**Background**

People who eat, read or write in bed or in an armchair need a surface over the lap. Care homes and households ask for a simple overbed table that stands beside the bed, with its feet under the bed and its top reaching across from one side. It should serve from either side of the bed. We are a steel-tube furniture maker and plan 10,000 tables a year.

**Goals**

- Carry a 530 × 325 mm meal tray lying flat.
- Reach at least 500 mm across the bed, measured from whatever part of the table first meets the bed's side.
- Set the level surface anywhere from 700 mm or lower to 820 mm or higher.
- From the middle of its height range, slope at least 20° either way for reading, and keep a book from sliding off.
- Hold 8 kg anywhere on the level top without slipping, tipping or bending for good. It is not a support for getting up.
- Adjust by hand without tools, with no more than 3 N m on any control.
- Let the top come off without tools for cleaning.

**Constraints**

- The bed leaves 50 mm of clear height above the floor.
- Plan size with the top level: at most 700 × 450 mm.
- Mass: at most 7 kg, since carers carry it between rooms.
- It must not roll away when touched.
- Indoor use, with spills and daily wiping with mild disinfectant.
- About ten adjustments a day for five years.
- Works cost: at most 30 euros.
- Our benders go no tighter than a centre-line radius of two tube diameters. Moulds must be plain open-and-shut tools without slides.

---

**What the load does**

Eight kilograms is 78.5 N, and the worst place for it is a free corner of the top, about 600 mm from whatever stands beside the bed. That moment has to be carried down to the floor. The 50 mm under the bed rules out a tube on castors, and the table mustn't roll anyway, so it gets plain feet.

**One column or two**

A single column is the obvious layout, but its top then needs a separate tilting hinge. With the load at the edge of a 400 mm wide top, that hinge's lock must hold 78.5 N × 0.2 m = 16 N m. Two telescoping legs, each with an arm under the top, do both jobs. Moving both sets the height and moving one sets the slope, so two clamps control height and slope.

The top is 610 × 400 mm. With a lip along each long edge it keeps 365 mm clear for the tray. I put the arms 310 mm apart. A load at the middle of a long edge is then 45 mm outside one arm and lifts the other by 78.5 × 45/310 = 11 N, less than the 14 N or so of the top's weight resting there. At 250 mm apart the lift would be 24 N and the top would rise off its seat. A load on a corner does lift single seats, so each needs a strap under its arm. Wider arms leave too little board outside them for the sliding joint described below.

**Height and slope from one stroke**

A 20° slope needs 310 × tan 20° = 113 mm between the legs, so both ways from the middle takes 226 mm of stroke. I give 300 mm, which allows 24° (138 mm) each way and a level surface from 620 to 920 mm.

Gas springs would carry the top's weight during adjustment, but two of them with releases don't suit a 30 euro table. Pins in holes at 25 mm pitch would give slopes in steps of nearly 5°. I choose friction clamps: a bought M8 knob, 60 mm across, whose nylon-tipped stud presses on the leg. At 2 N m the thrust is about 2/(0.2 × 0.008) = 1,250 N. With friction of 0.15 on two faces it holds 375 N. The worst leg carries 90 N from the corner load plus about 21 N of top and leg.

**Tubes**

The legs and arms are L-shaped lengths of 22 × 1.5 mm steel tube, bent at 55 mm radius and chrome plated to slide. The corner load puts 78.5 × 355/310 = 90 N on one arm. At 0.6 m that is 54 N m, and the weight of top and arm adds 5. Over a section modulus of 464 mm³ this gives 127 MPa where the leg enters the upright. The clamp's thrust bends the leg further. I rate the top at 100 N and estimate 210 MPa for that at a free corner with the knob tight and the leg at its lowest, against a yield of 235; this is still to be tested.

Each side of the base is one 26.9 × 1.2 mm tube that forms upright, heel and foot. A separate foot would put a weld where the moment is highest. A 2 mm wall in the base would add about 1.1 kg and break the mass limit. The heel's radius is 62 mm, or 2.3 diameters. The foot rises 12 mm to its middle, so it stands on heel and toe, and its highest point is 39 mm above the floor. A cross tube at 96 mm joins the sides, just above the bends.

Bare steel sliding in steel would scrape, so the leg runs on plastic: a polypropylene collar whose 20 mm sleeve lines the upright's mouth, and an acetal glide in the leg's foot. Each has 0.4 mm of play on the diameter, and the chrome stays 1 mm clear of the bore. The glide lands on a blind rivet at the bottom. At the top a sprung catch enters a hole in the upright's back, with 117 mm of leg still inside.

A 1.2 mm tube wall holds less than one turn of M8, so the clamp thread sits in a pressed steel boss with 5.5 mm of thread.

**An arm that has to wander**

The near arm is the hinge, held in two pivot clips. As the top slopes, the distance between the arms along the board grows to 310/cos 24° = 339 mm. The far arm therefore needs 29 mm of slide, in two loops. Their outer ends stop the tilt just inside the board's edge. At 30° the arm would move 48 mm, and with its radius and the loop's wall it would need 62 mm where the board has 45.

The loose leg is round and can swivel, so the far arm may slide slightly askew. The loops' floors fall away outward to avoid pinching it. I estimate free movement up to a friction of 0.3, to be tested.

Snap buttons under each arm stand on both sides of the outer clip or loop. They keep the top from sliding off, and pressing them frees it. The far pair is 8 mm proud, to reach past the loop's deeper floor.

**Making it**

At 10,000 a year, tube is sawn, bent and drilled on machines we have. The boss suits a progressive die. Collar, glide, clip and loop repay simple moulds: clip and loop are open toward the board, so a plain core forms their insides. The top is 15 mm laminate-faced MDF, drilled and cut out from its underside in one setting, with a 1 mm ABS edge band. The lips are beech.

Knobs with studs, tube plugs, snap buttons, catches, rivets, screws and labels are bought.

**Order of assembly**

1. Weld bosses, side tubes and cross tube in a jig, then powder coat with the threads masked.
2. Set the stop rivets, press in the toe plugs and stick on the labels.
3. Fit each leg with buttons, arm plug, collar, catch and glide. Lower it into its upright, press the collar home and screw in the knob.
4. Band the board, glue and screw on the lips, and screw on clips and loops.
5. Slide the top on to the arms with the buttons pressed in.

**Check against the brief**

- Tray: met, 365 mm between the lips on a 610 mm top.
- Reach: met, 556 mm beyond the knobs, which meet the bed first.
- Height: met, 620 to 920 mm.
- Slope: 24° each way from mid-stroke, with 12 mm lips for the book; to be tested with the loop guards, which take up some of the slide.
- 8 kg anywhere, slipping: met by calculation, 375 N against 111 N; friction to be tested.
- 8 kg anywhere, tipping: met. The worst place is the edge above the uprights, 72 mm behind the heels' contact: 5.7 N m against 62 N × 0.139 m = 8.6 N m from the table's weight.
- 8 kg anywhere, bending: to be tested with the knob tight; I estimate less than 190 MPa against a yield of 235.
- Control effort: 2 N m by calculation, to be tested with the clamp.
- Top off without tools: met, though the buttons must be pressed in pairs, near and far together, as the clips and loops pass them.
- Under the bed: met, 39 mm.
- Plan: met, 616 × 400 mm.
- Mass: about 6.4 kg so far; to be weighed with the brakes, larger footing and guards.
- No rolling: met, it stands on heels and toes and has no wheels.
- Either side of the bed: met, with a lip on each long edge and a slope both ways.
- Bends and moulds: met, 2.3 and 2.5 diameters, and no slides.
- Wiping and five years of adjustment: to be tested. The band's butt joint, at the uprights' end, is where spills could reach the core, so its 0.2 mm gap must be sealed.
- Cost: not costed. Parts and labour, with the brakes, larger footing and guards, must be priced against the 30 euros before release. Friction clamps, one-piece sides, moulds without slides and bought small parts serve it.

I accept some weak spots, but not the three that can hurt someone. There, safety is missed. Nothing balances the top, so a hand must carry it while the knobs are loose. Each leg needs a sprung friction brake that holds more than its 21 N of top and leg with the knob slack; lifting gets harder by at least as much, and a trial must show that the guides don't jam when a hand lifts the top far from the uprights. A full tray adds 78.5/2 = 39 N a leg and can still sink it, so a label on each upright's back, behind the knob, says to clear the top and hold it first. Clear film keeps the wiping off its print. About 120 N on a free corner takes a clamped leg just past yield. Empty and fully raised, the table tips sideways at a push of about 62 × 0.155/0.92 = 10 N, and away from the bed at 8.6/0.92 = 9 N. The feet must stand wider and further back under the same uprights, within the plan size and the 0.6 kg left for them, the brakes and the guards. Even 7 kg on the plan's full 450 mm width would stand only 68.7 × 0.225/0.92 = 17 N sideways, so a push test must show whether the 920 mm has to come down too. The loops' falling floors let the top's far edge be lifted a little, by an estimated 5 mm at most. Fingers must stay out of the loops during tilting, so the gap on each side of the arm needs a guard inside the loop that folds as the arm slides, and the loops must grow inward to store it. A trial must show that fingers stay out, the top still slides on and 20° of slope is left.

The model below still lacks these, and can't be released without them:

- leg brakes
- the larger footing
- loop guards
- a seal in the edge band's butt joint

design.py (build123d, millimetres) builds the pieces and their assembly, and ends with product, the parts list, where each made piece names the folder of its shop programs.

FILE: design.py
"""Cantilever overbed table: welded tube base, two telescoping L-tubes, lipped top that lifts and tilts."""
from math import atan, cos, degrees, radians, sin, sqrt, tan

from build123d import *


# Base. The uprights stand on x = 0 and the feet point to -x.
TUBE_D = 26.9  # EN 10220 size
WALL = 1.2
DEBURR = 0.4  # on the ends of the bent tubes
SPACING = 310
UPRIGHT_TOP = 538
HEEL_R = 62
FOOT_REACH = 578
FOOT_SLOPE = 2.7  # each foot rises to its middle and falls again, so it stands on heel and toe
CROSS_Z = 96
COPE_SETBACK = 6  # the horns of the cope end at full wall thickness
VENT_D = 3
KNOB_Z = 493
STUD_HOLE_D = 10  # leaves the weld jig 1 each way

BORE_R = TUBE_D / 2 - WALL
HEEL_Z = TUBE_D / 2 + HEEL_R
CROWN_CHORD = 2 * HEEL_R * sin(radians(FOOT_SLOPE))
FOOT_RUN = (FOOT_REACH - HEEL_R - 1.5 * CROWN_CHORD) / 2 / cos(radians(FOOT_SLOPE))
TOE_Z = TUBE_D / 2 + HEEL_R * (1 - cos(radians(FOOT_SLOPE)))
CROSS_L = SPACING - 2 * COPE_SETBACK

# Saddle boss, pressed from strip; heights from the upright's axis
BOSS_W, BOSS_H, BOSS_FACE = 27, 21, 21
BOSS_T, BOSS_BEND_R, BOSS_NECK = 3, 2, 2.5  # the neck is drawn from the hole, and tapped
BOSS_FOOT = sqrt((TUBE_D / 2) ** 2 - (BOSS_W / 2 - BOSS_T) ** 2)

# Inner tube
INNER_D = 22
INNER_WALL = 1.5  # bears the stud's tip, and a hand on the top's free end
ARM_Z = 722
ARM_L = 508
ELBOW_R = 55
LEG_L = 470  # below the arm's axis; the glide stays above the cross tube's weld
STROKE = 300  # leaves 120 of the leg in the upright

# The leg runs on the collar's sleeve and on a glide at its foot, 1 clear of the upright's bore and welds
COLLAR_D, COLLAR_H, COLLAR_LIP = 31, 18, 2
COLLAR_EDGE_R = 1.5
SKIRT_BORE = 27.5
SLEEVE_L, SLEEVE_T = 20, 0.85
GLIDE_H, GLIDE_LEAD = 4, 1
SHANK_D, SHANK_L, SHANK_BORE = 18.8, 12, 14  # the glide's
GUIDE_PLAY = 0.4  # on the diameter, at sleeve and glide
CRUSH_RIBS, CRUSH_R, CRUSH_L, CRUSH = 6, 0.6, 9, 0.4  # ribs on skirt and shank are crushed as they grip the tubes
DRAFT, SEAT_DRAFT, ROOT_R = 1, 0.6, 0.6  # draft and inside corners of the mouldings
LEG_X = GUIDE_PLAY / 2  # the stud holds the leg against the back of sleeve and glide

# Bought ribbed tube plugs
PLUG_RIM, PLUG_DOME = 1, 0.6
PLUG_L, PLUG_WALL = 11, 1.2
FIN_COUNT, FIN_PITCH, FIN_DEPTH, FIN_T = 3, 3.2, 1.5, 0.8
FIN_GRIP = 0.5  # the fins are this much larger than the bore, and fold back as they go in

# Bought knob with a nylon-tipped stud: ISO metric thread M8 x 1.25
KNOB_R, KNOB_WAIST, SCALLOP_R, LOBE_R = 30, 14, 73, 3
KNOB_H, KNOB_EDGE_R = 15, 2
KNOB_TURNED = (18, 44)
THREAD_D, PITCH, STUD_L, STUD_SEAT = 8, 1.25, 16, 10
PAD_D, PAD_H = 6.5, 1.5  # keeps the steel off the chrome
KNOB_BACK = INNER_D / 2 - LEG_X + PAD_H + STUD_L  # from the upright's axis: 7 clear of the boss

# Top
TOP_L, TOP_W, TOP_T, TOP_R = 610, 400, 15, 32
TOP_X = -295
BAND_T, BAND_GAP = 1, 0.2
LIP_L, LIP_W, LIP_H, LIP_R, LIP_BEVEL = 520, 13, 12, 6, 40
LIP_Y = 189
LIP_SCREWS = (-220, 0, 220)
LIP_SCREW_D, LIP_SCREW_L, LIP_SCREW_SUNK = 3, 20, 3
LIP_CLEAR_D, LIP_CBORE_D, LIP_PILOT_D, LIP_PILOT_L = 3.2, 6.5, 2.1, 8

# Pivot clips on the near arm, slide loops on the far arm. Each is a strap on a plate; the arm bears on the plate's two rails.
CLIP_PITCH = 356
CLIP_X = (TOP_X - CLIP_PITCH / 2, TOP_X + CLIP_PITCH / 2)
CLIP_W, CLIP_T = 21, 3
CLIP_PLAY, SHUT_OFF = 0.3, 2
LUG_R, LUG_Y, RAIL_W = 5.5, 21, 5
EAR_X, EAR_Y = 16, 33.5  # the loop's outer screws stand in its rails, three diameters from the board's edge
SCREW_D, SCREW_L, SCREW_CLEAR_D, PILOT_D = 3.5, 15, 3.8, 2.5
TILT = 24  # the loops end at the board's edge
LOOP_SLACK = 2  # takes up the welded base's tolerance
LOOP_RAMP = 18  # the floor falls away outward, so an arm that swivels on its loose leg is pushed on and not pinched
LOOP_KNEE, LOOP_EASE = 8, 5  # past the knee the top's own slope does the pushing, and the floor eases to keep the top down
LOOP_END = (TOP_W - SPACING - BAND_T) / 2
LOOP_TRAVEL = SPACING / cos(radians(TILT)) - SPACING
LOOP_FLOORS = [(-LOOP_SLACK, 0, LOOP_RAMP), (LOOP_KNEE - LOOP_SLACK, LOOP_KNEE * tan(radians(LOOP_RAMP)), LOOP_EASE)]
CLIP_STRAP = (-CLIP_PLAY / 3, CLIP_PLAY / 3, [(0, 0, 0)])
LOOP_STRAP = (-LOOP_SLACK, LOOP_TRAVEL - CLIP_PLAY, LOOP_FLOORS)
CLIP_SCREWS = [(0, -LUG_Y), (0, LUG_Y)]
LOOP_SCREWS = [(0, -LUG_Y - LOOP_SLACK), (-EAR_X, EAR_Y), (EAR_X, EAR_Y)]

# Bought snap buttons: two flank the outer clip of each arm, with 0.3 of play round its strap
BUTTON_D, BUTTON_PROUD, BUTTON_PITCH, BUTTON_EDGE_R = 9, 4, 28.5, 1
BUTTON_PLAY, BUTTON_TRAVEL, TANG = 0.2, 5, 3
LONG_PROUD = 8  # the far pair reaches past the loop's floor at every tilt, so the legs can't swivel together
LEAF_W, LEAF_T, LEAF_R, LEAF_NOSE, LEAF_BACK = 11, 0.4, 2.5, 6, 18
LEAF_PRESS = 0.3  # the hairpin's tip is drawn into the wall that it presses on
LEAF_SEAT = sqrt((INNER_D / 2 - INNER_WALL) ** 2 - (LEAF_W / 2) ** 2)
BUTTON_L, LONG_L = (INNER_D / 2 + proud - LEAF_SEAT for proud in (BUTTON_PROUD, LONG_PROUD))
BUTTON_X = (CLIP_X[0] - BUTTON_PITCH / 2, CLIP_X[0] + BUTTON_PITCH / 2)

# Lower stop: the glide lands on a blind rivet in the upright's back, with the elbow 3 short of touching the collar
STOP_Z, STOP_HOLE_D = 114, 4.9
RIVET_D, RIVET_HEAD_D, RIVET_HEAD_H, BULB_D, BULB_L = 4.8, 9.5, 1.3, 6, 6  # ISO 15979, as set
LOWEST = STOP_Z + BULB_D / 2 + GLIDE_H + LEG_L - ARM_Z

# Upper stop: a ramped snap button in the leg springs into a hole in the upright's back; going down, its ramp pushes it in again
CATCH_Z = 22.5 - LEG_L  # from the arm's axis
CATCH_D, CATCH_PROUD, CATCH_LAND, CATCH_RAMP, CATCH_HOLE_D = 6, 3, 1, 25, 9
CATCH_CROWN = 4  # the ramp is rounded across, so that the round hole's edge rides on its middle
CATCH_L = INNER_D / 2 + CATCH_PROUD - LEAF_SEAT
CATCH_HOLE_Z = ARM_Z + CATCH_Z + LOWEST + STROKE - (CATCH_HOLE_D - CATCH_D) / 2
LAND_HALF_W = sqrt(2 * CATCH_LAND / (2 / CATCH_D + 1 / (CATCH_CROWN * sin(radians(CATCH_RAMP)))))
CATCH_SUNK = LEG_X + LEAF_SEAT + CATCH_L - sqrt(BORE_R**2 - LAND_HALF_W**2)  # as it rides in the bore

# Bought label on the upright's back, between the catch's hole and the collar
LABEL_W, LABEL_H, LABEL_T = 24, 50, 0.2  # the width is measured straight across
LABEL_Z = 458

BOARD_Z = ARM_Z + INNER_D / 2 + CLIP_T
COLLAR_Z = UPRIGHT_TOP + COLLAR_LIP - COLLAR_H

# Holes in the board, from its middle
PIVOTS = [(x - TOP_X, -SPACING / 2) for x in CLIP_X]
LOOPS = [(x - TOP_X, SPACING / 2) for x in CLIP_X]
PILOTS = [(x + u, y + v) for places, screws in ((PIVOTS, CLIP_SCREWS), (LOOPS, LOOP_SCREWS)) for x, y in places for u, v in screws]
LIP_HOLES = [(x, y) for y in (-LIP_Y, LIP_Y) for x in LIP_SCREWS]
PILOT_L = SCREW_L - CLIP_T

LOW = (Align.CENTER, Align.CENTER, Align.MIN)
HIGH = (Align.CENTER, Align.CENTER, Align.MAX)


def rims(tube):
    """The outer edges of a tube's two ends."""
    return [edge for end in tube.faces().filter_by(GeomType.PLANE) for edge in end.outer_wire().edges()]


def make_side_tube():
    """Upright, heel and arched foot in one length."""
    with BuildPart() as tube:
        with BuildLine(Plane.XZ) as path:
            upright = Line((0, UPRIGHT_TOP), (0, HEEL_Z))
            heel = JernArc(upright @ 1, upright % 1, HEEL_R, -90 - FOOT_SLOPE)
            rise = Line(heel @ 1, heel @ 1 + (heel % 1) * FOOT_RUN)
            crown = JernArc(rise @ 1, rise % 1, HEEL_R, 2 * FOOT_SLOPE)
            Line(crown @ 1, crown @ 1 + (crown % 1) * FOOT_RUN)
        with BuildSketch(Plane.XY.offset(UPRIGHT_TOP)):
            Circle(TUBE_D / 2)
            Circle(BORE_R, mode=Mode.SUBTRACT)
        sweep(path=path.line)
        chamfer(rims(tube.part), DEBURR)
        with BuildSketch(Plane.YZ), Locations((0, KNOB_Z)):
            Circle(STUD_HOLE_D / 2)
        extrude(amount=-TUBE_D, mode=Mode.SUBTRACT)
        with BuildSketch(Plane.YZ):
            with Locations((0, CATCH_HOLE_Z)):
                Circle(CATCH_HOLE_D / 2)
            with Locations((0, STOP_Z)):
                Circle(STOP_HOLE_D / 2)
        extrude(amount=TUBE_D, mode=Mode.SUBTRACT)
    return tube.part


def make_cross_tube():
    """Along x, coped to the uprights, vented underneath."""
    with BuildPart() as tube:
        with BuildSketch(Plane.YZ):
            Circle(TUBE_D / 2)
            Circle(BORE_R, mode=Mode.SUBTRACT)
        extrude(amount=CROSS_L / 2, both=True)
        with GridLocations(SPACING, 0, 2, 1):
            Cylinder(TUBE_D / 2, 2 * TUBE_D, mode=Mode.SUBTRACT)
        Cylinder(VENT_D / 2, TUBE_D, align=HIGH, mode=Mode.SUBTRACT)
    return tube.part


def make_boss():
    """Saddle on the upright (along y), tapped M8 along z."""
    with BuildPart() as boss:
        with BuildSketch(Plane.XZ) as section:
            with Locations((0, BOSS_FOOT)):
                Rectangle(BOSS_W, BOSS_FACE - BOSS_FOOT, align=LOW[1:])
                fillet(section.vertices().group_by(Axis.Y)[-1], BOSS_BEND_R + BOSS_T)
                RectangleRounded(BOSS_W - 2 * BOSS_T, 2 * (BOSS_FACE - BOSS_FOOT - BOSS_T), BOSS_BEND_R, mode=Mode.SUBTRACT)
        extrude(amount=BOSS_H / 2, both=True)
        with Locations((0, 0, BOSS_FACE)):
            Cylinder((THREAD_D + BOSS_T) / 2, BOSS_T + BOSS_NECK, align=HIGH)
            Hole(THREAD_D / 2)
    return boss.part


def make_inner_tube():
    """Leg down -z and arm along -x; their axes meet at the origin."""
    with BuildPart() as tube:
        with BuildLine(Plane.XZ) as path:
            FilletPolyline((-ARM_L, 0), (0, 0), (0, -LEG_L), radius=ELBOW_R)
        with BuildSketch(Plane.YZ.offset(-ARM_L)):
            Circle(INNER_D / 2)
            Circle(INNER_D / 2 - INNER_WALL, mode=Mode.SUBTRACT)
        sweep(path=path.line)
        chamfer(rims(tube.part), DEBURR)
        with Locations(*[(x, 0) for x in BUTTON_X]):
            Cylinder((BUTTON_D + BUTTON_PLAY) / 2, INNER_D, align=HIGH, mode=Mode.SUBTRACT)
        with BuildSketch(Plane.YZ), Locations((0, CATCH_Z)):
            Circle((CATCH_D + BUTTON_PLAY) / 2)
        extrude(amount=INNER_D, mode=Mode.SUBTRACT)
    return tube.part


def crush_rib():
    """Rises from z = 0, with a lead-in below."""
    tip = CRUSH_R - CRUSH_L * tan(radians(SEAT_DRAFT))
    with BuildPart() as rib:
        Cone(tip, CRUSH_R, CRUSH_L, align=LOW)
        Cone(CRUSH_R / 5, tip, 4 * CRUSH_R, align=HIGH)
    return rib.part


def sleeve_cone(grow=0.0):
    """The collar's bore, grown by a wall: narrowest at the sleeve's lower end."""
    with BuildPart() as cone:
        with BuildSketch(Plane.XY.offset(COLLAR_H - COLLAR_LIP - SLEEVE_L)):
            Circle((INNER_D + GUIDE_PLAY) / 2 + grow)
        extrude(amount=SLEEVE_L + COLLAR_LIP, taper=-SEAT_DRAFT)
    return cone.part


def make_collar():
    """The skirt grips the upright, the lip sits on its mouth, and the sleeve lines its bore."""
    mouth, rib, sleeve, bore = COLLAR_H - COLLAR_LIP, crush_rib(), sleeve_cone(SLEEVE_T), sleeve_cone()
    with BuildPart() as collar:
        with BuildSketch():
            Circle(COLLAR_D / 2)
        extrude(amount=COLLAR_H, taper=DRAFT)
        fillet(collar.edges().sort_by(Axis.Z)[-1], COLLAR_EDGE_R)
        with BuildSketch():
            Circle(SKIRT_BORE / 2)
        extrude(amount=mouth, taper=SEAT_DRAFT, mode=Mode.SUBTRACT)
        fillet(collar.edges().filter_by_position(Axis.Z, mouth - 0.1, mouth + 0.1), ROOT_R / 2)
        with Locations((0, 0, mouth - CRUSH_L)), PolarLocations((TUBE_D - CRUSH) / 2 + CRUSH_R, CRUSH_RIBS):
            add(rib)
        add(sleeve)
        add(bore, mode=Mode.SUBTRACT)
    return collar.part


def glide_bore():
    with BuildPart() as bore:
        with BuildSketch(Plane.XY.offset(GLIDE_H)):
            Circle(SHANK_BORE / 2)
        extrude(amount=-GLIDE_H - SHANK_L, taper=SEAT_DRAFT)
    return bore.part


def make_glide():
    """The head, above z = 0, runs in the upright; the shank is pressed into the leg's foot"""
    rib, bore = crush_rib(), glide_bore()
    with BuildPart() as glide:
        Cylinder(BORE_R - GUIDE_PLAY / 2, GLIDE_H, align=LOW)
        chamfer(glide.edges().sort_by(Axis.Z)[-1], GLIDE_LEAD)
        with BuildSketch():
            Circle(SHANK_D / 2)
        extrude(amount=-SHANK_L, taper=SEAT_DRAFT)
        with Locations((0, 0, -CRUSH_L)), PolarLocations((INNER_D + CRUSH) / 2 - INNER_WALL - CRUSH_R, CRUSH_RIBS):
            add(rib)
        add(bore, mode=Mode.SUBTRACT)
    return glide.part


def plug(tube_d, wall):
    """Domed head above z = 0, hollow finned shank below."""
    shank_r = (tube_d + FIN_GRIP) / 2 - wall - FIN_DEPTH
    dome_r = ((tube_d / 2) ** 2 + PLUG_DOME**2) / (2 * PLUG_DOME)
    with BuildPart() as body:
        with BuildSketch(Plane.XZ):
            with BuildLine():
                Polyline((0, PLUG_RIM + PLUG_DOME), (0, 0), (shank_r - PLUG_WALL, 0), (shank_r - PLUG_WALL, -PLUG_L),
                         (shank_r, -PLUG_L), (shank_r, 0), (tube_d / 2, 0), (tube_d / 2, PLUG_RIM))
                RadiusArc((0, PLUG_RIM + PLUG_DOME), (tube_d / 2, PLUG_RIM), dome_r)
            make_face()
            with Locations(*[(shank_r + FIN_DEPTH / 2, -FIN_PITCH * (k + 1)) for k in range(FIN_COUNT)]):
                Rectangle(FIN_DEPTH, FIN_T)
        revolve(axis=Axis.Z)
    return body.part


def make_toe_plug():
    return plug(TUBE_D, WALL)


def make_arm_plug():
    """No wider than the arm, so that it passes the clips."""
    return plug(INNER_D, INNER_WALL)


def make_knob():
    """Back on z = 0, one lobe along +x."""
    with BuildPart() as knob:
        with BuildSketch() as lobes:
            Circle(KNOB_R)
            with PolarLocations(KNOB_WAIST + SCALLOP_R, 3, start_angle=60):
                Circle(SCALLOP_R, mode=Mode.SUBTRACT)
            fillet(lobes.vertices().filter_by(lambda v: abs(v.Y) > 0.1), LOBE_R)
        extrude(amount=KNOB_H, taper=DRAFT)
        fillet(knob.edges().group_by(Axis.Z)[-1], KNOB_EDGE_R)
        Cylinder(THREAD_D / 2, STUD_SEAT, align=LOW, mode=Mode.SUBTRACT)
    return knob.part


def make_knob_stud():
    """The thread runs down from z = 0."""
    with BuildPart() as stud:
        Cylinder(THREAD_D / 2, STUD_SEAT, align=LOW)
        Cylinder(THREAD_D / 2, STUD_L, align=HIGH)
        chamfer(stud.edges().sort_by(Axis.Z)[0], PITCH / 2)
    return stud.part


def make_stud_pad():
    with BuildPart() as pad:
        Cylinder(PAD_D / 2, PAD_H, align=HIGH)
    return pad.part


def button_head(length):
    """Hangs from its spring, on z = 0, by a square tang."""
    with BuildPart() as button:
        Cylinder(BUTTON_D / 2, length, align=HIGH)
        fillet(button.edges().sort_by(Axis.Z)[0], BUTTON_EDGE_R)
        Box(TANG, TANG, LEAF_T, align=LOW)
    return button.part


def make_button():
    return button_head(BUTTON_L)


def make_long_button():
    return button_head(LONG_L)


def make_catch():
    """A button that is square toward its spring's bow (+x) and has a crowned ramp away from it."""
    rise = tan(radians(CATCH_RAMP))
    with BuildPart() as catch:
        Cylinder(CATCH_D / 2, CATCH_L, align=HIGH)
        with BuildSketch(Plane((CATCH_D / 2 - CATCH_LAND, 0, -CATCH_L), x_dir=(rise, 0, 1), z_dir=(-1, 0, rise))):
            SlotOverall(3 * CATCH_L, 2 * CATCH_CROWN, align=(Align.MIN, Align.CENTER))
        extrude(amount=2 * CATCH_D, both=True, mode=Mode.INTERSECT)
        Box(TANG, TANG, LEAF_T, align=LOW)
    return catch.part


def hairpin(height):
    """A snap button's spring, squeezed to this height: the lower leg carries the button, the tip bears above it."""
    bow = LEAF_R + LEAF_T
    slope = atan((height - 2 * bow) / LEAF_BACK)
    with BuildPart() as leaf:
        with BuildSketch(Plane.XZ):
            with BuildLine():
                lower = Line((-LEAF_NOSE, LEAF_T / 2), (LEAF_BACK, LEAF_T / 2))
                turn = JernArc(lower @ 1, lower % 1, bow - LEAF_T / 2, 180 - degrees(slope))
                Line(turn @ 1, turn @ 1 + (turn % 1) * (height - bow * (1 + cos(slope))) / sin(slope))
            trace(line_width=LEAF_T)
        extrude(amount=LEAF_W / 2, both=True)
        Box(TANG, TANG, LEAF_T, align=LOW, mode=Mode.SUBTRACT)
    return leaf.part


def make_button_spring():
    return hairpin(2 * LEAF_SEAT + LEAF_PRESS)


def make_long_button_spring():
    return make_button_spring()


def make_catch_spring():
    return hairpin(2 * LEAF_SEAT + LEAF_PRESS - CATCH_SUNK)


def make_stop_rivet():
    """The head bears on z = 0; the bulb stands in the bore."""
    grip = TUBE_D / 2 - sqrt(BORE_R**2 - (BULB_D / 2) ** 2)
    with BuildPart() as rivet:
        Cone(RIVET_HEAD_D / 2, RIVET_D / 2, RIVET_HEAD_H, align=LOW)
        Cylinder(RIVET_D / 2, grip, align=HIGH)
        with Locations((0, 0, -grip)):
            Cylinder(BULB_D / 2, BULB_L, align=HIGH)
    return rivet.part


def make_label():
    """Film as it lies on the upright's back, its middle on +x."""
    with BuildPart() as label:
        Cylinder(TUBE_D / 2 + LABEL_T, LABEL_H, align=LOW)
        Cylinder(TUBE_D / 2, LABEL_H, align=LOW, mode=Mode.SUBTRACT)
        Box(TUBE_D, LABEL_W, LABEL_H, align=(Align.MIN, Align.CENTER, Align.MIN), mode=Mode.INTERSECT)
    return label.part


def strap(y0, y1, floors, grow=0.0):
    """The room of an arm that lies under the plate and moves from y0 to y1, grown by a wall; drafted on all sides.
    Each stretch of floor is (y where it starts, how far it has fallen there, its slope)."""
    r, axis, lean = INNER_D / 2 + CLIP_PLAY + grow, CLIP_T + INNER_D / 2, tan(radians(DRAFT))
    mouth = r / cos(radians(DRAFT)) + axis * lean
    with BuildPart() as room:
        with BuildSketch(Plane.YZ) as section:
            with Locations(((y0 + y1) / 2, 0)):
                Trapezoid(y1 - y0 + 2 * mouth, 2 * INNER_D, 90 - DRAFT, rotation=180, align=LOW[1:])
            with Locations(*[Pos(y, -axis - fall) * Rot(0, 0, -slope) * Pos(0, -r) for y, fall, slope in floors]):
                Rectangle(TOP_W, TOP_W, align=HIGH[1:], mode=Mode.SUBTRACT)
            fillet(section.vertices().sort_by(Axis.Y)[:-2], r)
        extrude(amount=CLIP_W / 2, both=True)
        with BuildSketch(Plane.XZ):
            Trapezoid(CLIP_W, 2 * INNER_D, 90 - SHUT_OFF, rotation=180, align=(Align.CENTER, Align.MIN))
        extrude(amount=TOP_W, both=True, mode=Mode.INTERSECT)
    return room.part


def saddle(sizes, width, end, screws):
    """A strap on a plate under z = 0, which runs from its inner screw to y = end; the strap's room opens a window in it."""
    outside, inside, start = strap(*sizes, CLIP_T), strap(*sizes), screws[0][1] - LUG_R
    with BuildPart() as clip:
        add(outside)
        with BuildSketch(), Locations((0, start)):
            RectangleRounded(width, end - start, RAIL_W, align=LOW[1:])
        extrude(amount=-CLIP_T, taper=SHUT_OFF)
        roots = clip.edges().filter_by(Axis.X).filter_by_position(Axis.Z, -CLIP_T - 0.1, -CLIP_T + 0.1)
        fillet([e for e in roots if outside.distance_to(e.center()) < 0.01], ROOT_R)
        add(inside, mode=Mode.SUBTRACT)
        with Locations(*[Location((x, y, -CLIP_T), (180, 0, 0)) for x, y in screws]):
            CounterSinkHole(SCREW_CLEAR_D / 2, SCREW_D, CLIP_T, 90)
    return clip.part


def make_pivot_clip():
    return saddle(CLIP_STRAP, CLIP_W + 2 * RAIL_W, LUG_Y + LUG_R, CLIP_SCREWS)


def make_slide_loop():
    """Lets the far arm move outward as the top tilts"""
    return saddle(LOOP_STRAP, 2 * (EAR_X + LUG_R), LOOP_END, LOOP_SCREWS)

def drilled(d, depth):
    """A blind hole up from z = 0 that ends in the drill's point."""
    with BuildPart(mode=Mode.PRIVATE) as hole:
        Cylinder(d / 2, depth, align=LOW)
        with Locations((0, 0, depth)):
            Cone(d / 2, 0, d / 2 / tan(radians(59)), align=LOW)
    return hole.part


def make_top_board():
    """Laminate-faced MDF, underside on z = 0."""
    pilot = drilled(PILOT_D, PILOT_L)
    with BuildPart() as board:
        with BuildSketch():
            RectangleRounded(TOP_L - 2 * BAND_T, TOP_W - 2 * BAND_T, TOP_R - BAND_T)
        extrude(amount=TOP_T)
        with Locations(*PILOTS):
            add(pilot, mode=Mode.SUBTRACT)
        with Locations(*LIP_HOLES):
            Cylinder(LIP_CBORE_D / 2, LIP_SCREW_SUNK, align=LOW, mode=Mode.SUBTRACT)
        with Locations(*[Location((x, y, LIP_SCREW_SUNK), (180, 0, 0)) for x, y in LIP_HOLES]):
            CounterSinkHole(LIP_CLEAR_D / 2, LIP_SCREW_D, TOP_T, 90)
    return board.part


def make_edge_band():
    """One strip round the board, butted at the uprights' end."""
    with BuildPart() as band:
        with BuildSketch():
            RectangleRounded(TOP_L, TOP_W, TOP_R)
            offset(amount=-BAND_T, mode=Mode.SUBTRACT)
            with Locations((TOP_L / 2, 0)):
                Rectangle(4 * BAND_T, BAND_GAP, mode=Mode.SUBTRACT)
        extrude(amount=TOP_T)
    return band.part

def make_lip():
    """Round-topped bead with bevelled ends, underside on z = 0."""
    pilot = drilled(LIP_PILOT_D, LIP_PILOT_L)
    with BuildPart() as lip:
        with BuildSketch(Plane.YZ) as section:
            Rectangle(LIP_W, LIP_H, align=(Align.CENTER, Align.MIN))
            fillet(section.vertices().group_by(Axis.Y)[-1], LIP_R)
        extrude(amount=LIP_L / 2, both=True)
        with BuildSketch(Plane.XZ):
            Trapezoid(LIP_L, LIP_H, 90 - LIP_BEVEL, align=(Align.CENTER, Align.MIN))
        extrude(amount=LIP_W, both=True, mode=Mode.INTERSECT)
        with Locations(*[(x, 0) for x in LIP_SCREWS]):
            add(pilot, mode=Mode.SUBTRACT)
    return lip.part


def make_wood_screw(d, length):
    """Bought countersunk wood screw: head on z = 0, point toward -z."""
    with BuildPart() as screw:
        with BuildSketch(Plane.XZ):
            Polygon((0, 0), (0, -length), (0.05 * d, -length), (d / 2, 1.2 * d - length), (d / 2, -d / 2), (d, 0), align=None)
        revolve(axis=Axis.Z)
    return screw.part


if __name__ == "__main__":
    side_tube, boss, collar, toe_plug, stop_rivet = make_side_tube(), make_boss(), make_collar(), make_toe_plug(), make_stop_rivet()
    inner_tube, arm_plug, glide = make_inner_tube(), make_arm_plug(), make_glide()
    button, button_spring, catch, catch_spring = make_button(), make_button_spring(), make_catch(), make_catch_spring()
    long_button, long_button_spring = make_long_button(), make_long_button_spring()
    knob, knob_stud, stud_pad = make_knob(), make_knob_stud(), make_stud_pad()
    lip, pivot_clip, slide_loop, label = make_lip(), make_pivot_clip(), make_slide_loop(), make_label()
    clip_screw, lip_screw = make_wood_screw(SCREW_D, SCREW_L), make_wood_screw(LIP_SCREW_D, LIP_SCREW_L)

    SIDES = (-SPACING / 2, SPACING / 2)  # near, far
    TO_TOES = Rot(0, -90, 0)
    TOP = Pos(LEG_X + TOP_X, 0, BOARD_Z)
    LEGS = [Pos(LEG_X, y, ARM_Z) for y in SIDES]
    KNOBS = [Pos(-KNOB_BACK, y, KNOB_Z) * TO_TOES * Rot(0, 0, a) for y, a in zip(SIDES, KNOB_TURNED)]
    BUTTONS, LONG_BUTTONS = ([leg * Pos(x, 0, -LEAF_SEAT) for x in BUTTON_X] for leg in LEGS)
    CATCHES = [leg * Pos(LEAF_SEAT - CATCH_SUNK, 0, CATCH_Z) * TO_TOES for leg in LEGS]

    assembly = Compound(children=[
        *[Pos(0, y, 0) * side_tube for y in SIDES],  # Side tube
        Pos(0, 0, CROSS_Z) * Rot(0, 0, 90) * make_cross_tube(),  # Cross tube-1
        *[Pos(0, y, KNOB_Z) * TO_TOES * Rot(0, 0, 90) * boss for y in SIDES],  # Boss
        *[Pos(TUBE_D / 2, y, STOP_Z) * Rot(0, 90, 0) * stop_rivet for y in SIDES],  # Stop rivet
        *[Pos(0, y, COLLAR_Z) * collar for y in SIDES],  # Collar
        *[Pos(-FOOT_REACH, y, TOE_Z) * Rot(0, -90 - FOOT_SLOPE, 0) * toe_plug for y in SIDES],  # Toe plug
        *[Pos(0, y, LABEL_Z) * label for y in SIDES],  # Label
        *[place * knob for place in KNOBS],  # Knob
        *[place * knob_stud for place in KNOBS],  # Knob stud
        *[place * Pos(0, 0, -STUD_L) * stud_pad for place in KNOBS],  # Stud pad
        *[leg * inner_tube for leg in LEGS],  # Inner tube
        *[leg * Pos(-ARM_L, 0, 0) * TO_TOES * arm_plug for leg in LEGS],  # Arm plug
        *[leg * Pos(0, 0, -LEG_L) * Rot(180, 0, 0) * glide for leg in LEGS],  # Glide
        *[place * button for place in BUTTONS],  # Button
        *[place * button_spring for place in BUTTONS],  # Button spring
        *[place * long_button for place in LONG_BUTTONS],  # Long button
        *[place * long_button_spring for place in LONG_BUTTONS],  # Long button spring
        *[place * catch for place in CATCHES],  # Catch
        *[place * catch_spring for place in CATCHES],  # Catch spring
        TOP * make_top_board(),  # Top board-1
        TOP * make_edge_band(),  # Edge band-1
        *[TOP * Pos(0, y, TOP_T) * lip for y in (-LIP_Y, LIP_Y)],  # Lip
        *[TOP * Pos(x, y, LIP_SCREW_SUNK) * Rot(180, 0, 0) * lip_screw for x, y in LIP_HOLES],  # Lip screw
        *[TOP * Pos(x, y) * pivot_clip for x, y in PIVOTS],  # Pivot clip
        *[TOP * Pos(x, y) * slide_loop for x, y in LOOPS],  # Slide loop
        *[TOP * Pos(x, y, -CLIP_T) * Rot(180, 0, 0) * clip_screw for x, y in PILOTS],  # Clip screw
    ])

    def copies(name, count):
        return [f"{name}-{k + 1}" for k in range(count)]

    def made(name, material, finish, **more):
        return {name: {"folder": name.lower().replace(" ", "_"), "material": material, "finish": finish, **more}}

    def bought(name, what, material, finish, **more):
        return {name: {"bought": what, "material": material, "finish": finish, **more}}

    STEEL, CREAM, BLACK = "mild steel S235", "#e2cba6 paint", "black plastic"
    UP, DOWN, TOEWARD, BACK = [0, 0, 1], [0, 0, -1], [-1, 0, 0], [1, 0, 0]
    ENDS = [(1, "near", SIDES[0]), (2, "far", SIDES[1])]
    SNAPS = [(2 * n - 1 + k, n, end, [LEG_X + x, y]) for n, end, y in ENDS for k, x in enumerate(BUTTON_X)]  # button, its leg, its place
    HEAD, LEAF = (dict(enumerate(copies(f"Button{part}", 2) + copies(f"Long button{part}", 2), 1)) for part in ("", " spring"))
    HEAD_L, TRAVEL = {"near": BUTTON_L, "far": LONG_L}, {"near": BUTTON_TRAVEL, "far": LONG_PROUD}
    KNOB = f"three-lobe clamping knob {2 * KNOB_R}, stud M{THREAD_D}x{STUD_L} with nylon tip"
    SNAP, RAMPED = (f"tube snap button, {size} mm {head} head, 5 N in a {INNER_D - 2 * INNER_WALL:g} bore" for size, head in ((BUTTON_D, "flat"), (CATCH_D, "crowned ramp")))
    LONG = f"tube snap button, {BUTTON_D} mm flat head {LONG_L:.0f} long, 3 N in a {INNER_D - 2 * INNER_WALL:g} bore"
    RATING = 100  # newtons on the top
    LOOSE = {"near knob": 360, "far knob": 360}

    product = {
        "name": "Cantilever overbed table",
        "yearly": 10000,
        "pieces": {
            **made("Side tube", STEEL, CREAM),
            **made("Cross tube", STEEL, CREAM),
            **made("Boss", "steel DC01", CREAM, threads=[{"male": False, "d": THREAD_D, "pitch": PITCH, "from": [0, 0, BOSS_FACE - BOSS_T - BOSS_NECK], "to": [0, 0, BOSS_FACE]}]),
            **made("Collar", "PP", BLACK),
            **made("Inner tube", STEEL, "chrome"),
            **made("Glide", "acetal (POM)", BLACK),
            **made("Top board", "MDF", "#e0c2b6 plastic"),  # the board is bought faced with wood-look laminate
            **made("Edge band", "ABS", "#82480e plastic", flexible=True),
            **made("Lip", "beech", "teak"),  # stained and lacquered
            **made("Pivot clip", "PA6-GF30", BLACK),
            **made("Slide loop", "PA6-GF30", BLACK),
            **bought("Knob", KNOB, "PA6", BLACK),
            **bought("Knob stud", KNOB, "steel", "zinc steel", threads=[{"male": True, "d": THREAD_D, "pitch": PITCH, "from": [0, 0, 0], "to": [0, 0, -STUD_L]}]),
            **bought("Stud pad", KNOB, "PA6", "white plastic"),
            **bought("Toe plug", f"ribbed tube plug for {TUBE_D} x {WALL} tube", "LDPE", BLACK, flexible=True),
            **bought("Label", "self-adhesive label under clear film, printed: Clear the top and hold it before you loosen this knob", "PVC", "white plastic", flexible=True),
            **bought("Arm plug", f"ribbed tube plug for {INNER_D} x {INNER_WALL} tube", "LDPE", BLACK, flexible=True),
            **bought("Button", SNAP, "steel", "blackened steel"),
            **bought("Button spring", SNAP, "spring steel", "blackened steel", flexible=True),
            **bought("Long button", LONG, "steel", "blackened steel"),
            **bought("Long button spring", LONG, "spring steel", "blackened steel", flexible=True),
            **bought("Catch", RAMPED, "steel", "zinc steel"),
            **bought("Catch spring", RAMPED, "spring steel", "blackened steel", flexible=True),
            **bought("Stop rivet", f"blind rivet ISO 15979 {RIVET_D}x10", "steel", "zinc steel", set=True),
            "Lip screw": {"bought": f"WOOD {LIP_SCREW_D}x{LIP_SCREW_L}"},
            "Clip screw": {"bought": f"WOOD {SCREW_D}x{SCREW_L}"},
        },
        "bodies": {
            "base": ["Side tube-1", "Side tube-2", "Cross tube-1"],
            **{f"{end} knob": [f"Knob-{n}", f"Knob stud-{n}", f"Stud pad-{n}"] for n, end, y in ENDS},
            **{f"{end} leg": [f"Inner tube-{n}", f"Arm plug-{n}", f"Glide-{n}"] for n, end, y in ENDS},
            **{f"{end} catch": [f"Catch-{n}", f"Catch spring-{n}"] for n, end, y in ENDS},
            **{f"button {k}": [HEAD[k], LEAF[k]] for k, n, end, at in SNAPS},
            "top": ["Top board-1", "Edge band-1", *copies("Lip", 2), *copies("Lip screw", len(LIP_HOLES)),
                    *copies("Pivot clip", 2), *copies("Slide loop", 2), *copies("Clip screw", len(PILOTS))],
        },
        "joins": [
            ["Edge band-1", "Top board-1", "glue"],  # hot melt
            *[join for n in (1, 2) for join in (
                ["Cross tube-1", f"Side tube-{n}", "weld"],  # MIG
                [f"Boss-{n}", f"Side tube-{n}", "weld"],  # MIG, along its two feet
                [f"Collar-{n}", f"Side tube-{n}", "press"],
                [f"Toe plug-{n}", f"Side tube-{n}", "press"],
                [f"Label-{n}", f"Side tube-{n}", "glue"],  # its own adhesive
                [f"Arm plug-{n}", f"Inner tube-{n}", "press"],
                [f"Glide-{n}", f"Inner tube-{n}", "press"],
                [f"Lip-{n}", "Top board-1", "glue"])],
        ],
        "joints": [
            *[{"name": f"{end} knob", "type": "screw", "on": "base", "moves": f"{end} knob", "at": [0, y, KNOB_Z], "axis": TOEWARD,
               "pitch": PITCH, "range": [0, 9 * 360], "comes_out": True} for n, end, y in ENDS],
            *[{"name": f"{end} lift", "type": "slide", "on": "base", "moves": f"{end} leg", "at": [LEG_X, y, KNOB_Z], "axis": UP,
               "range": [LOWEST, LOWEST + STROKE], "after": LOOSE, "holds_by": [f"Stud pad-{n}", f"Inner tube-{n}"]} for n, end, y in ENDS],
            *[{"name": f"{end} catch", "type": "slide", "on": f"{end} leg", "moves": f"{end} catch", "at": [LEG_X, y, ARM_Z + CATCH_Z], "axis": BACK,
               "range": [0, CATCH_SUNK]} for n, end, y in ENDS],
            *[{"name": f"button {k}", "type": "slide", "on": f"{end} leg", "moves": f"button {k}", "at": [*at, ARM_Z], "axis": UP,
               "range": [0, TRAVEL[end]]} for k, n, end, at in SNAPS],
            # The top turns on the near arm as the far leg is raised or lowered; the two knobs together hold the angle.
            # From mid-stroke the far leg has room for the whole tilt both ways; at either end of the stroke, for one way
            {"name": "tilt", "type": "hinge", "on": "near leg", "moves": "top", "at": [TOP_X, SIDES[0], ARM_Z], "axis": BACK,
             "range": [-TILT, TILT], "after": {**LOOSE, "near lift": LOWEST + STROKE / 2}, "holds_by": ["Stud pad-2", "Inner tube-2"]},
        ],
        "loops": [{"between": ["top", "far leg"], "type": "slot", "at": [TOP_X, SIDES[1], ARM_Z], "axis": BACK, "along": [0, 1, 0]}],
        "followers": [{"joint": f"{end} catch", "between": [f"Catch-{n}", f"Side tube-{n}"], "toward": 1} for n, end, y in ENDS],
        "springs": [
            *[{"copy": LEAF[k], "from": [f"button {k}", [*at, ARM_Z - LEAF_SEAT]], "to": [f"{end} leg", [*at, ARM_Z + LEAF_SEAT]]} for k, n, end, at in SNAPS],
            *[{"copy": f"Catch spring-{n}", "from": [f"{end} catch", [LEG_X + LEAF_SEAT - CATCH_SUNK, y, ARM_Z + CATCH_Z]],
               "to": [f"{end} leg", [LEG_X - LEAF_SEAT, y, ARM_Z + CATCH_Z]]} for n, end, y in ENDS],
        ],
        "stops": [
            *[{"joint": f"button {k}", "at": 0, "between": [LEAF[k], f"Inner tube-{n}"]} for k, n, end, at in SNAPS],
            *[{"joint": f"{end} lift", "at": LOWEST, "between": [f"Glide-{n}", f"Stop rivet-{n}"]} for n, end, y in ENDS],
            *[{"joint": f"{end} lift", "at": LOWEST + STROKE, "between": [f"Catch-{n}", f"Side tube-{n}"]} for n, end, y in ENDS],
            *[{"joint": "tilt", "at": a, "between": ["Inner tube-2", "Slide loop-1"]} for a in (-TILT, TILT)],
        ],
        "order": [
            {"put": ["Side tube-1"]},
            {"put": ["Boss-1"], "from": TOEWARD, "travel": 30},
            {"put": ["Cross tube-1"], "from": [0, 1, 0], "travel": 30},
            {"put": ["Side tube-2"], "from": [0, 1, 0], "travel": 30},
            {"put": ["Boss-2"], "from": TOEWARD, "travel": 30},  # the welded base is powder coated now
            {"put": copies("Stop rivet", 2), "from": BACK, "travel": 30},
            {"put": copies("Toe plug", 2), "from": [-cos(radians(FOOT_SLOPE)), 0, -sin(radians(FOOT_SLOPE))], "travel": 30},
            {"put": copies("Label", 2), "from": BACK, "travel": 30},
            *[step for n, end, y in ENDS for step in (
                {"group": f"{end} leg", "steps": [
                    {"put": [f"Inner tube-{n}"]},
                    # Snap buttons are squeezed as they go in; the inner one goes first, turned aside to pass the outer hole
                    *[{"put": [HEAD[k], LEAF[k]], "path": [[0, 0, HEAD_L[end]], [-90, 0, 0]]} for k in (2 * n, 2 * n - 1)],
                    {"put": [f"Arm plug-{n}"], "from": TOEWARD, "travel": 30},
                    {"put": [f"Collar-{n}"], "from": DOWN, "travel": 300},
                    {"put": [f"Catch-{n}", f"Catch spring-{n}"], "path": [[CATCH_SUNK - CATCH_L, 0, 0], [0, 0, -60]]},
                    {"put": [f"Glide-{n}"], "from": DOWN, "travel": 30}]},
                {"put": [f"@{end} leg"], "from": UP, "travel": 330},  # the collar is pushed home on the upright
                {"put": [f"Knob-{n}", f"Knob stud-{n}", f"Stud pad-{n}"], "from": TOEWARD, "travel": 30})],
            {"group": "top", "steps": [
                {"put": ["Top board-1"]},
                {"put": ["Edge band-1"], "in_place": "wound"},
                {"put": copies("Lip", 2), "from": UP, "travel": 30},
                {"put": copies("Lip screw", len(LIP_HOLES)), "from": DOWN, "travel": 30},
                {"put": copies("Pivot clip", 2) + copies("Slide loop", 2), "from": DOWN, "travel": 40},
                {"put": copies("Clip screw", len(PILOTS)), "from": DOWN, "travel": 45}]},
            # The top slides on to the arms while their buttons are held in
            {"put": ["@top"], "from": TOEWARD, "travel": 540, "aside": {HEAD[k]: [0, 0, TRAVEL[end]] for k, n, end, at in SNAPS}},
        ],
        "show": [
            {"move": LOOSE, "seconds": 0.7},
            {"move": {"near lift": LOWEST}, "seconds": 1},
            {"move": {"near lift": LOWEST + STROKE}, "seconds": 1.5},
            {"move": {"near lift": 0}, "seconds": 1},
            {"move": {"tilt": TILT, "near lift": 0}, "seconds": 1.2},
            {"move": {"near knob": 0, "far knob": 0}, "seconds": 0.7},
        ],
        "carries": [{"on": ["Top board-1"], "newtons": RATING}],
        "spec": {"size": [TOP_L / 2 - TOP_X + COLLAR_D / 2, TOP_W, BOARD_Z + TOP_T + LIP_H], "grams": 6350,
                 "loads": [{"on": "Top board-1", "newtons": RATING, "way": DOWN},
                           *[{"joint": f"{end} knob", "newton_metres": 2} for n, end, y in ENDS]]},
    }
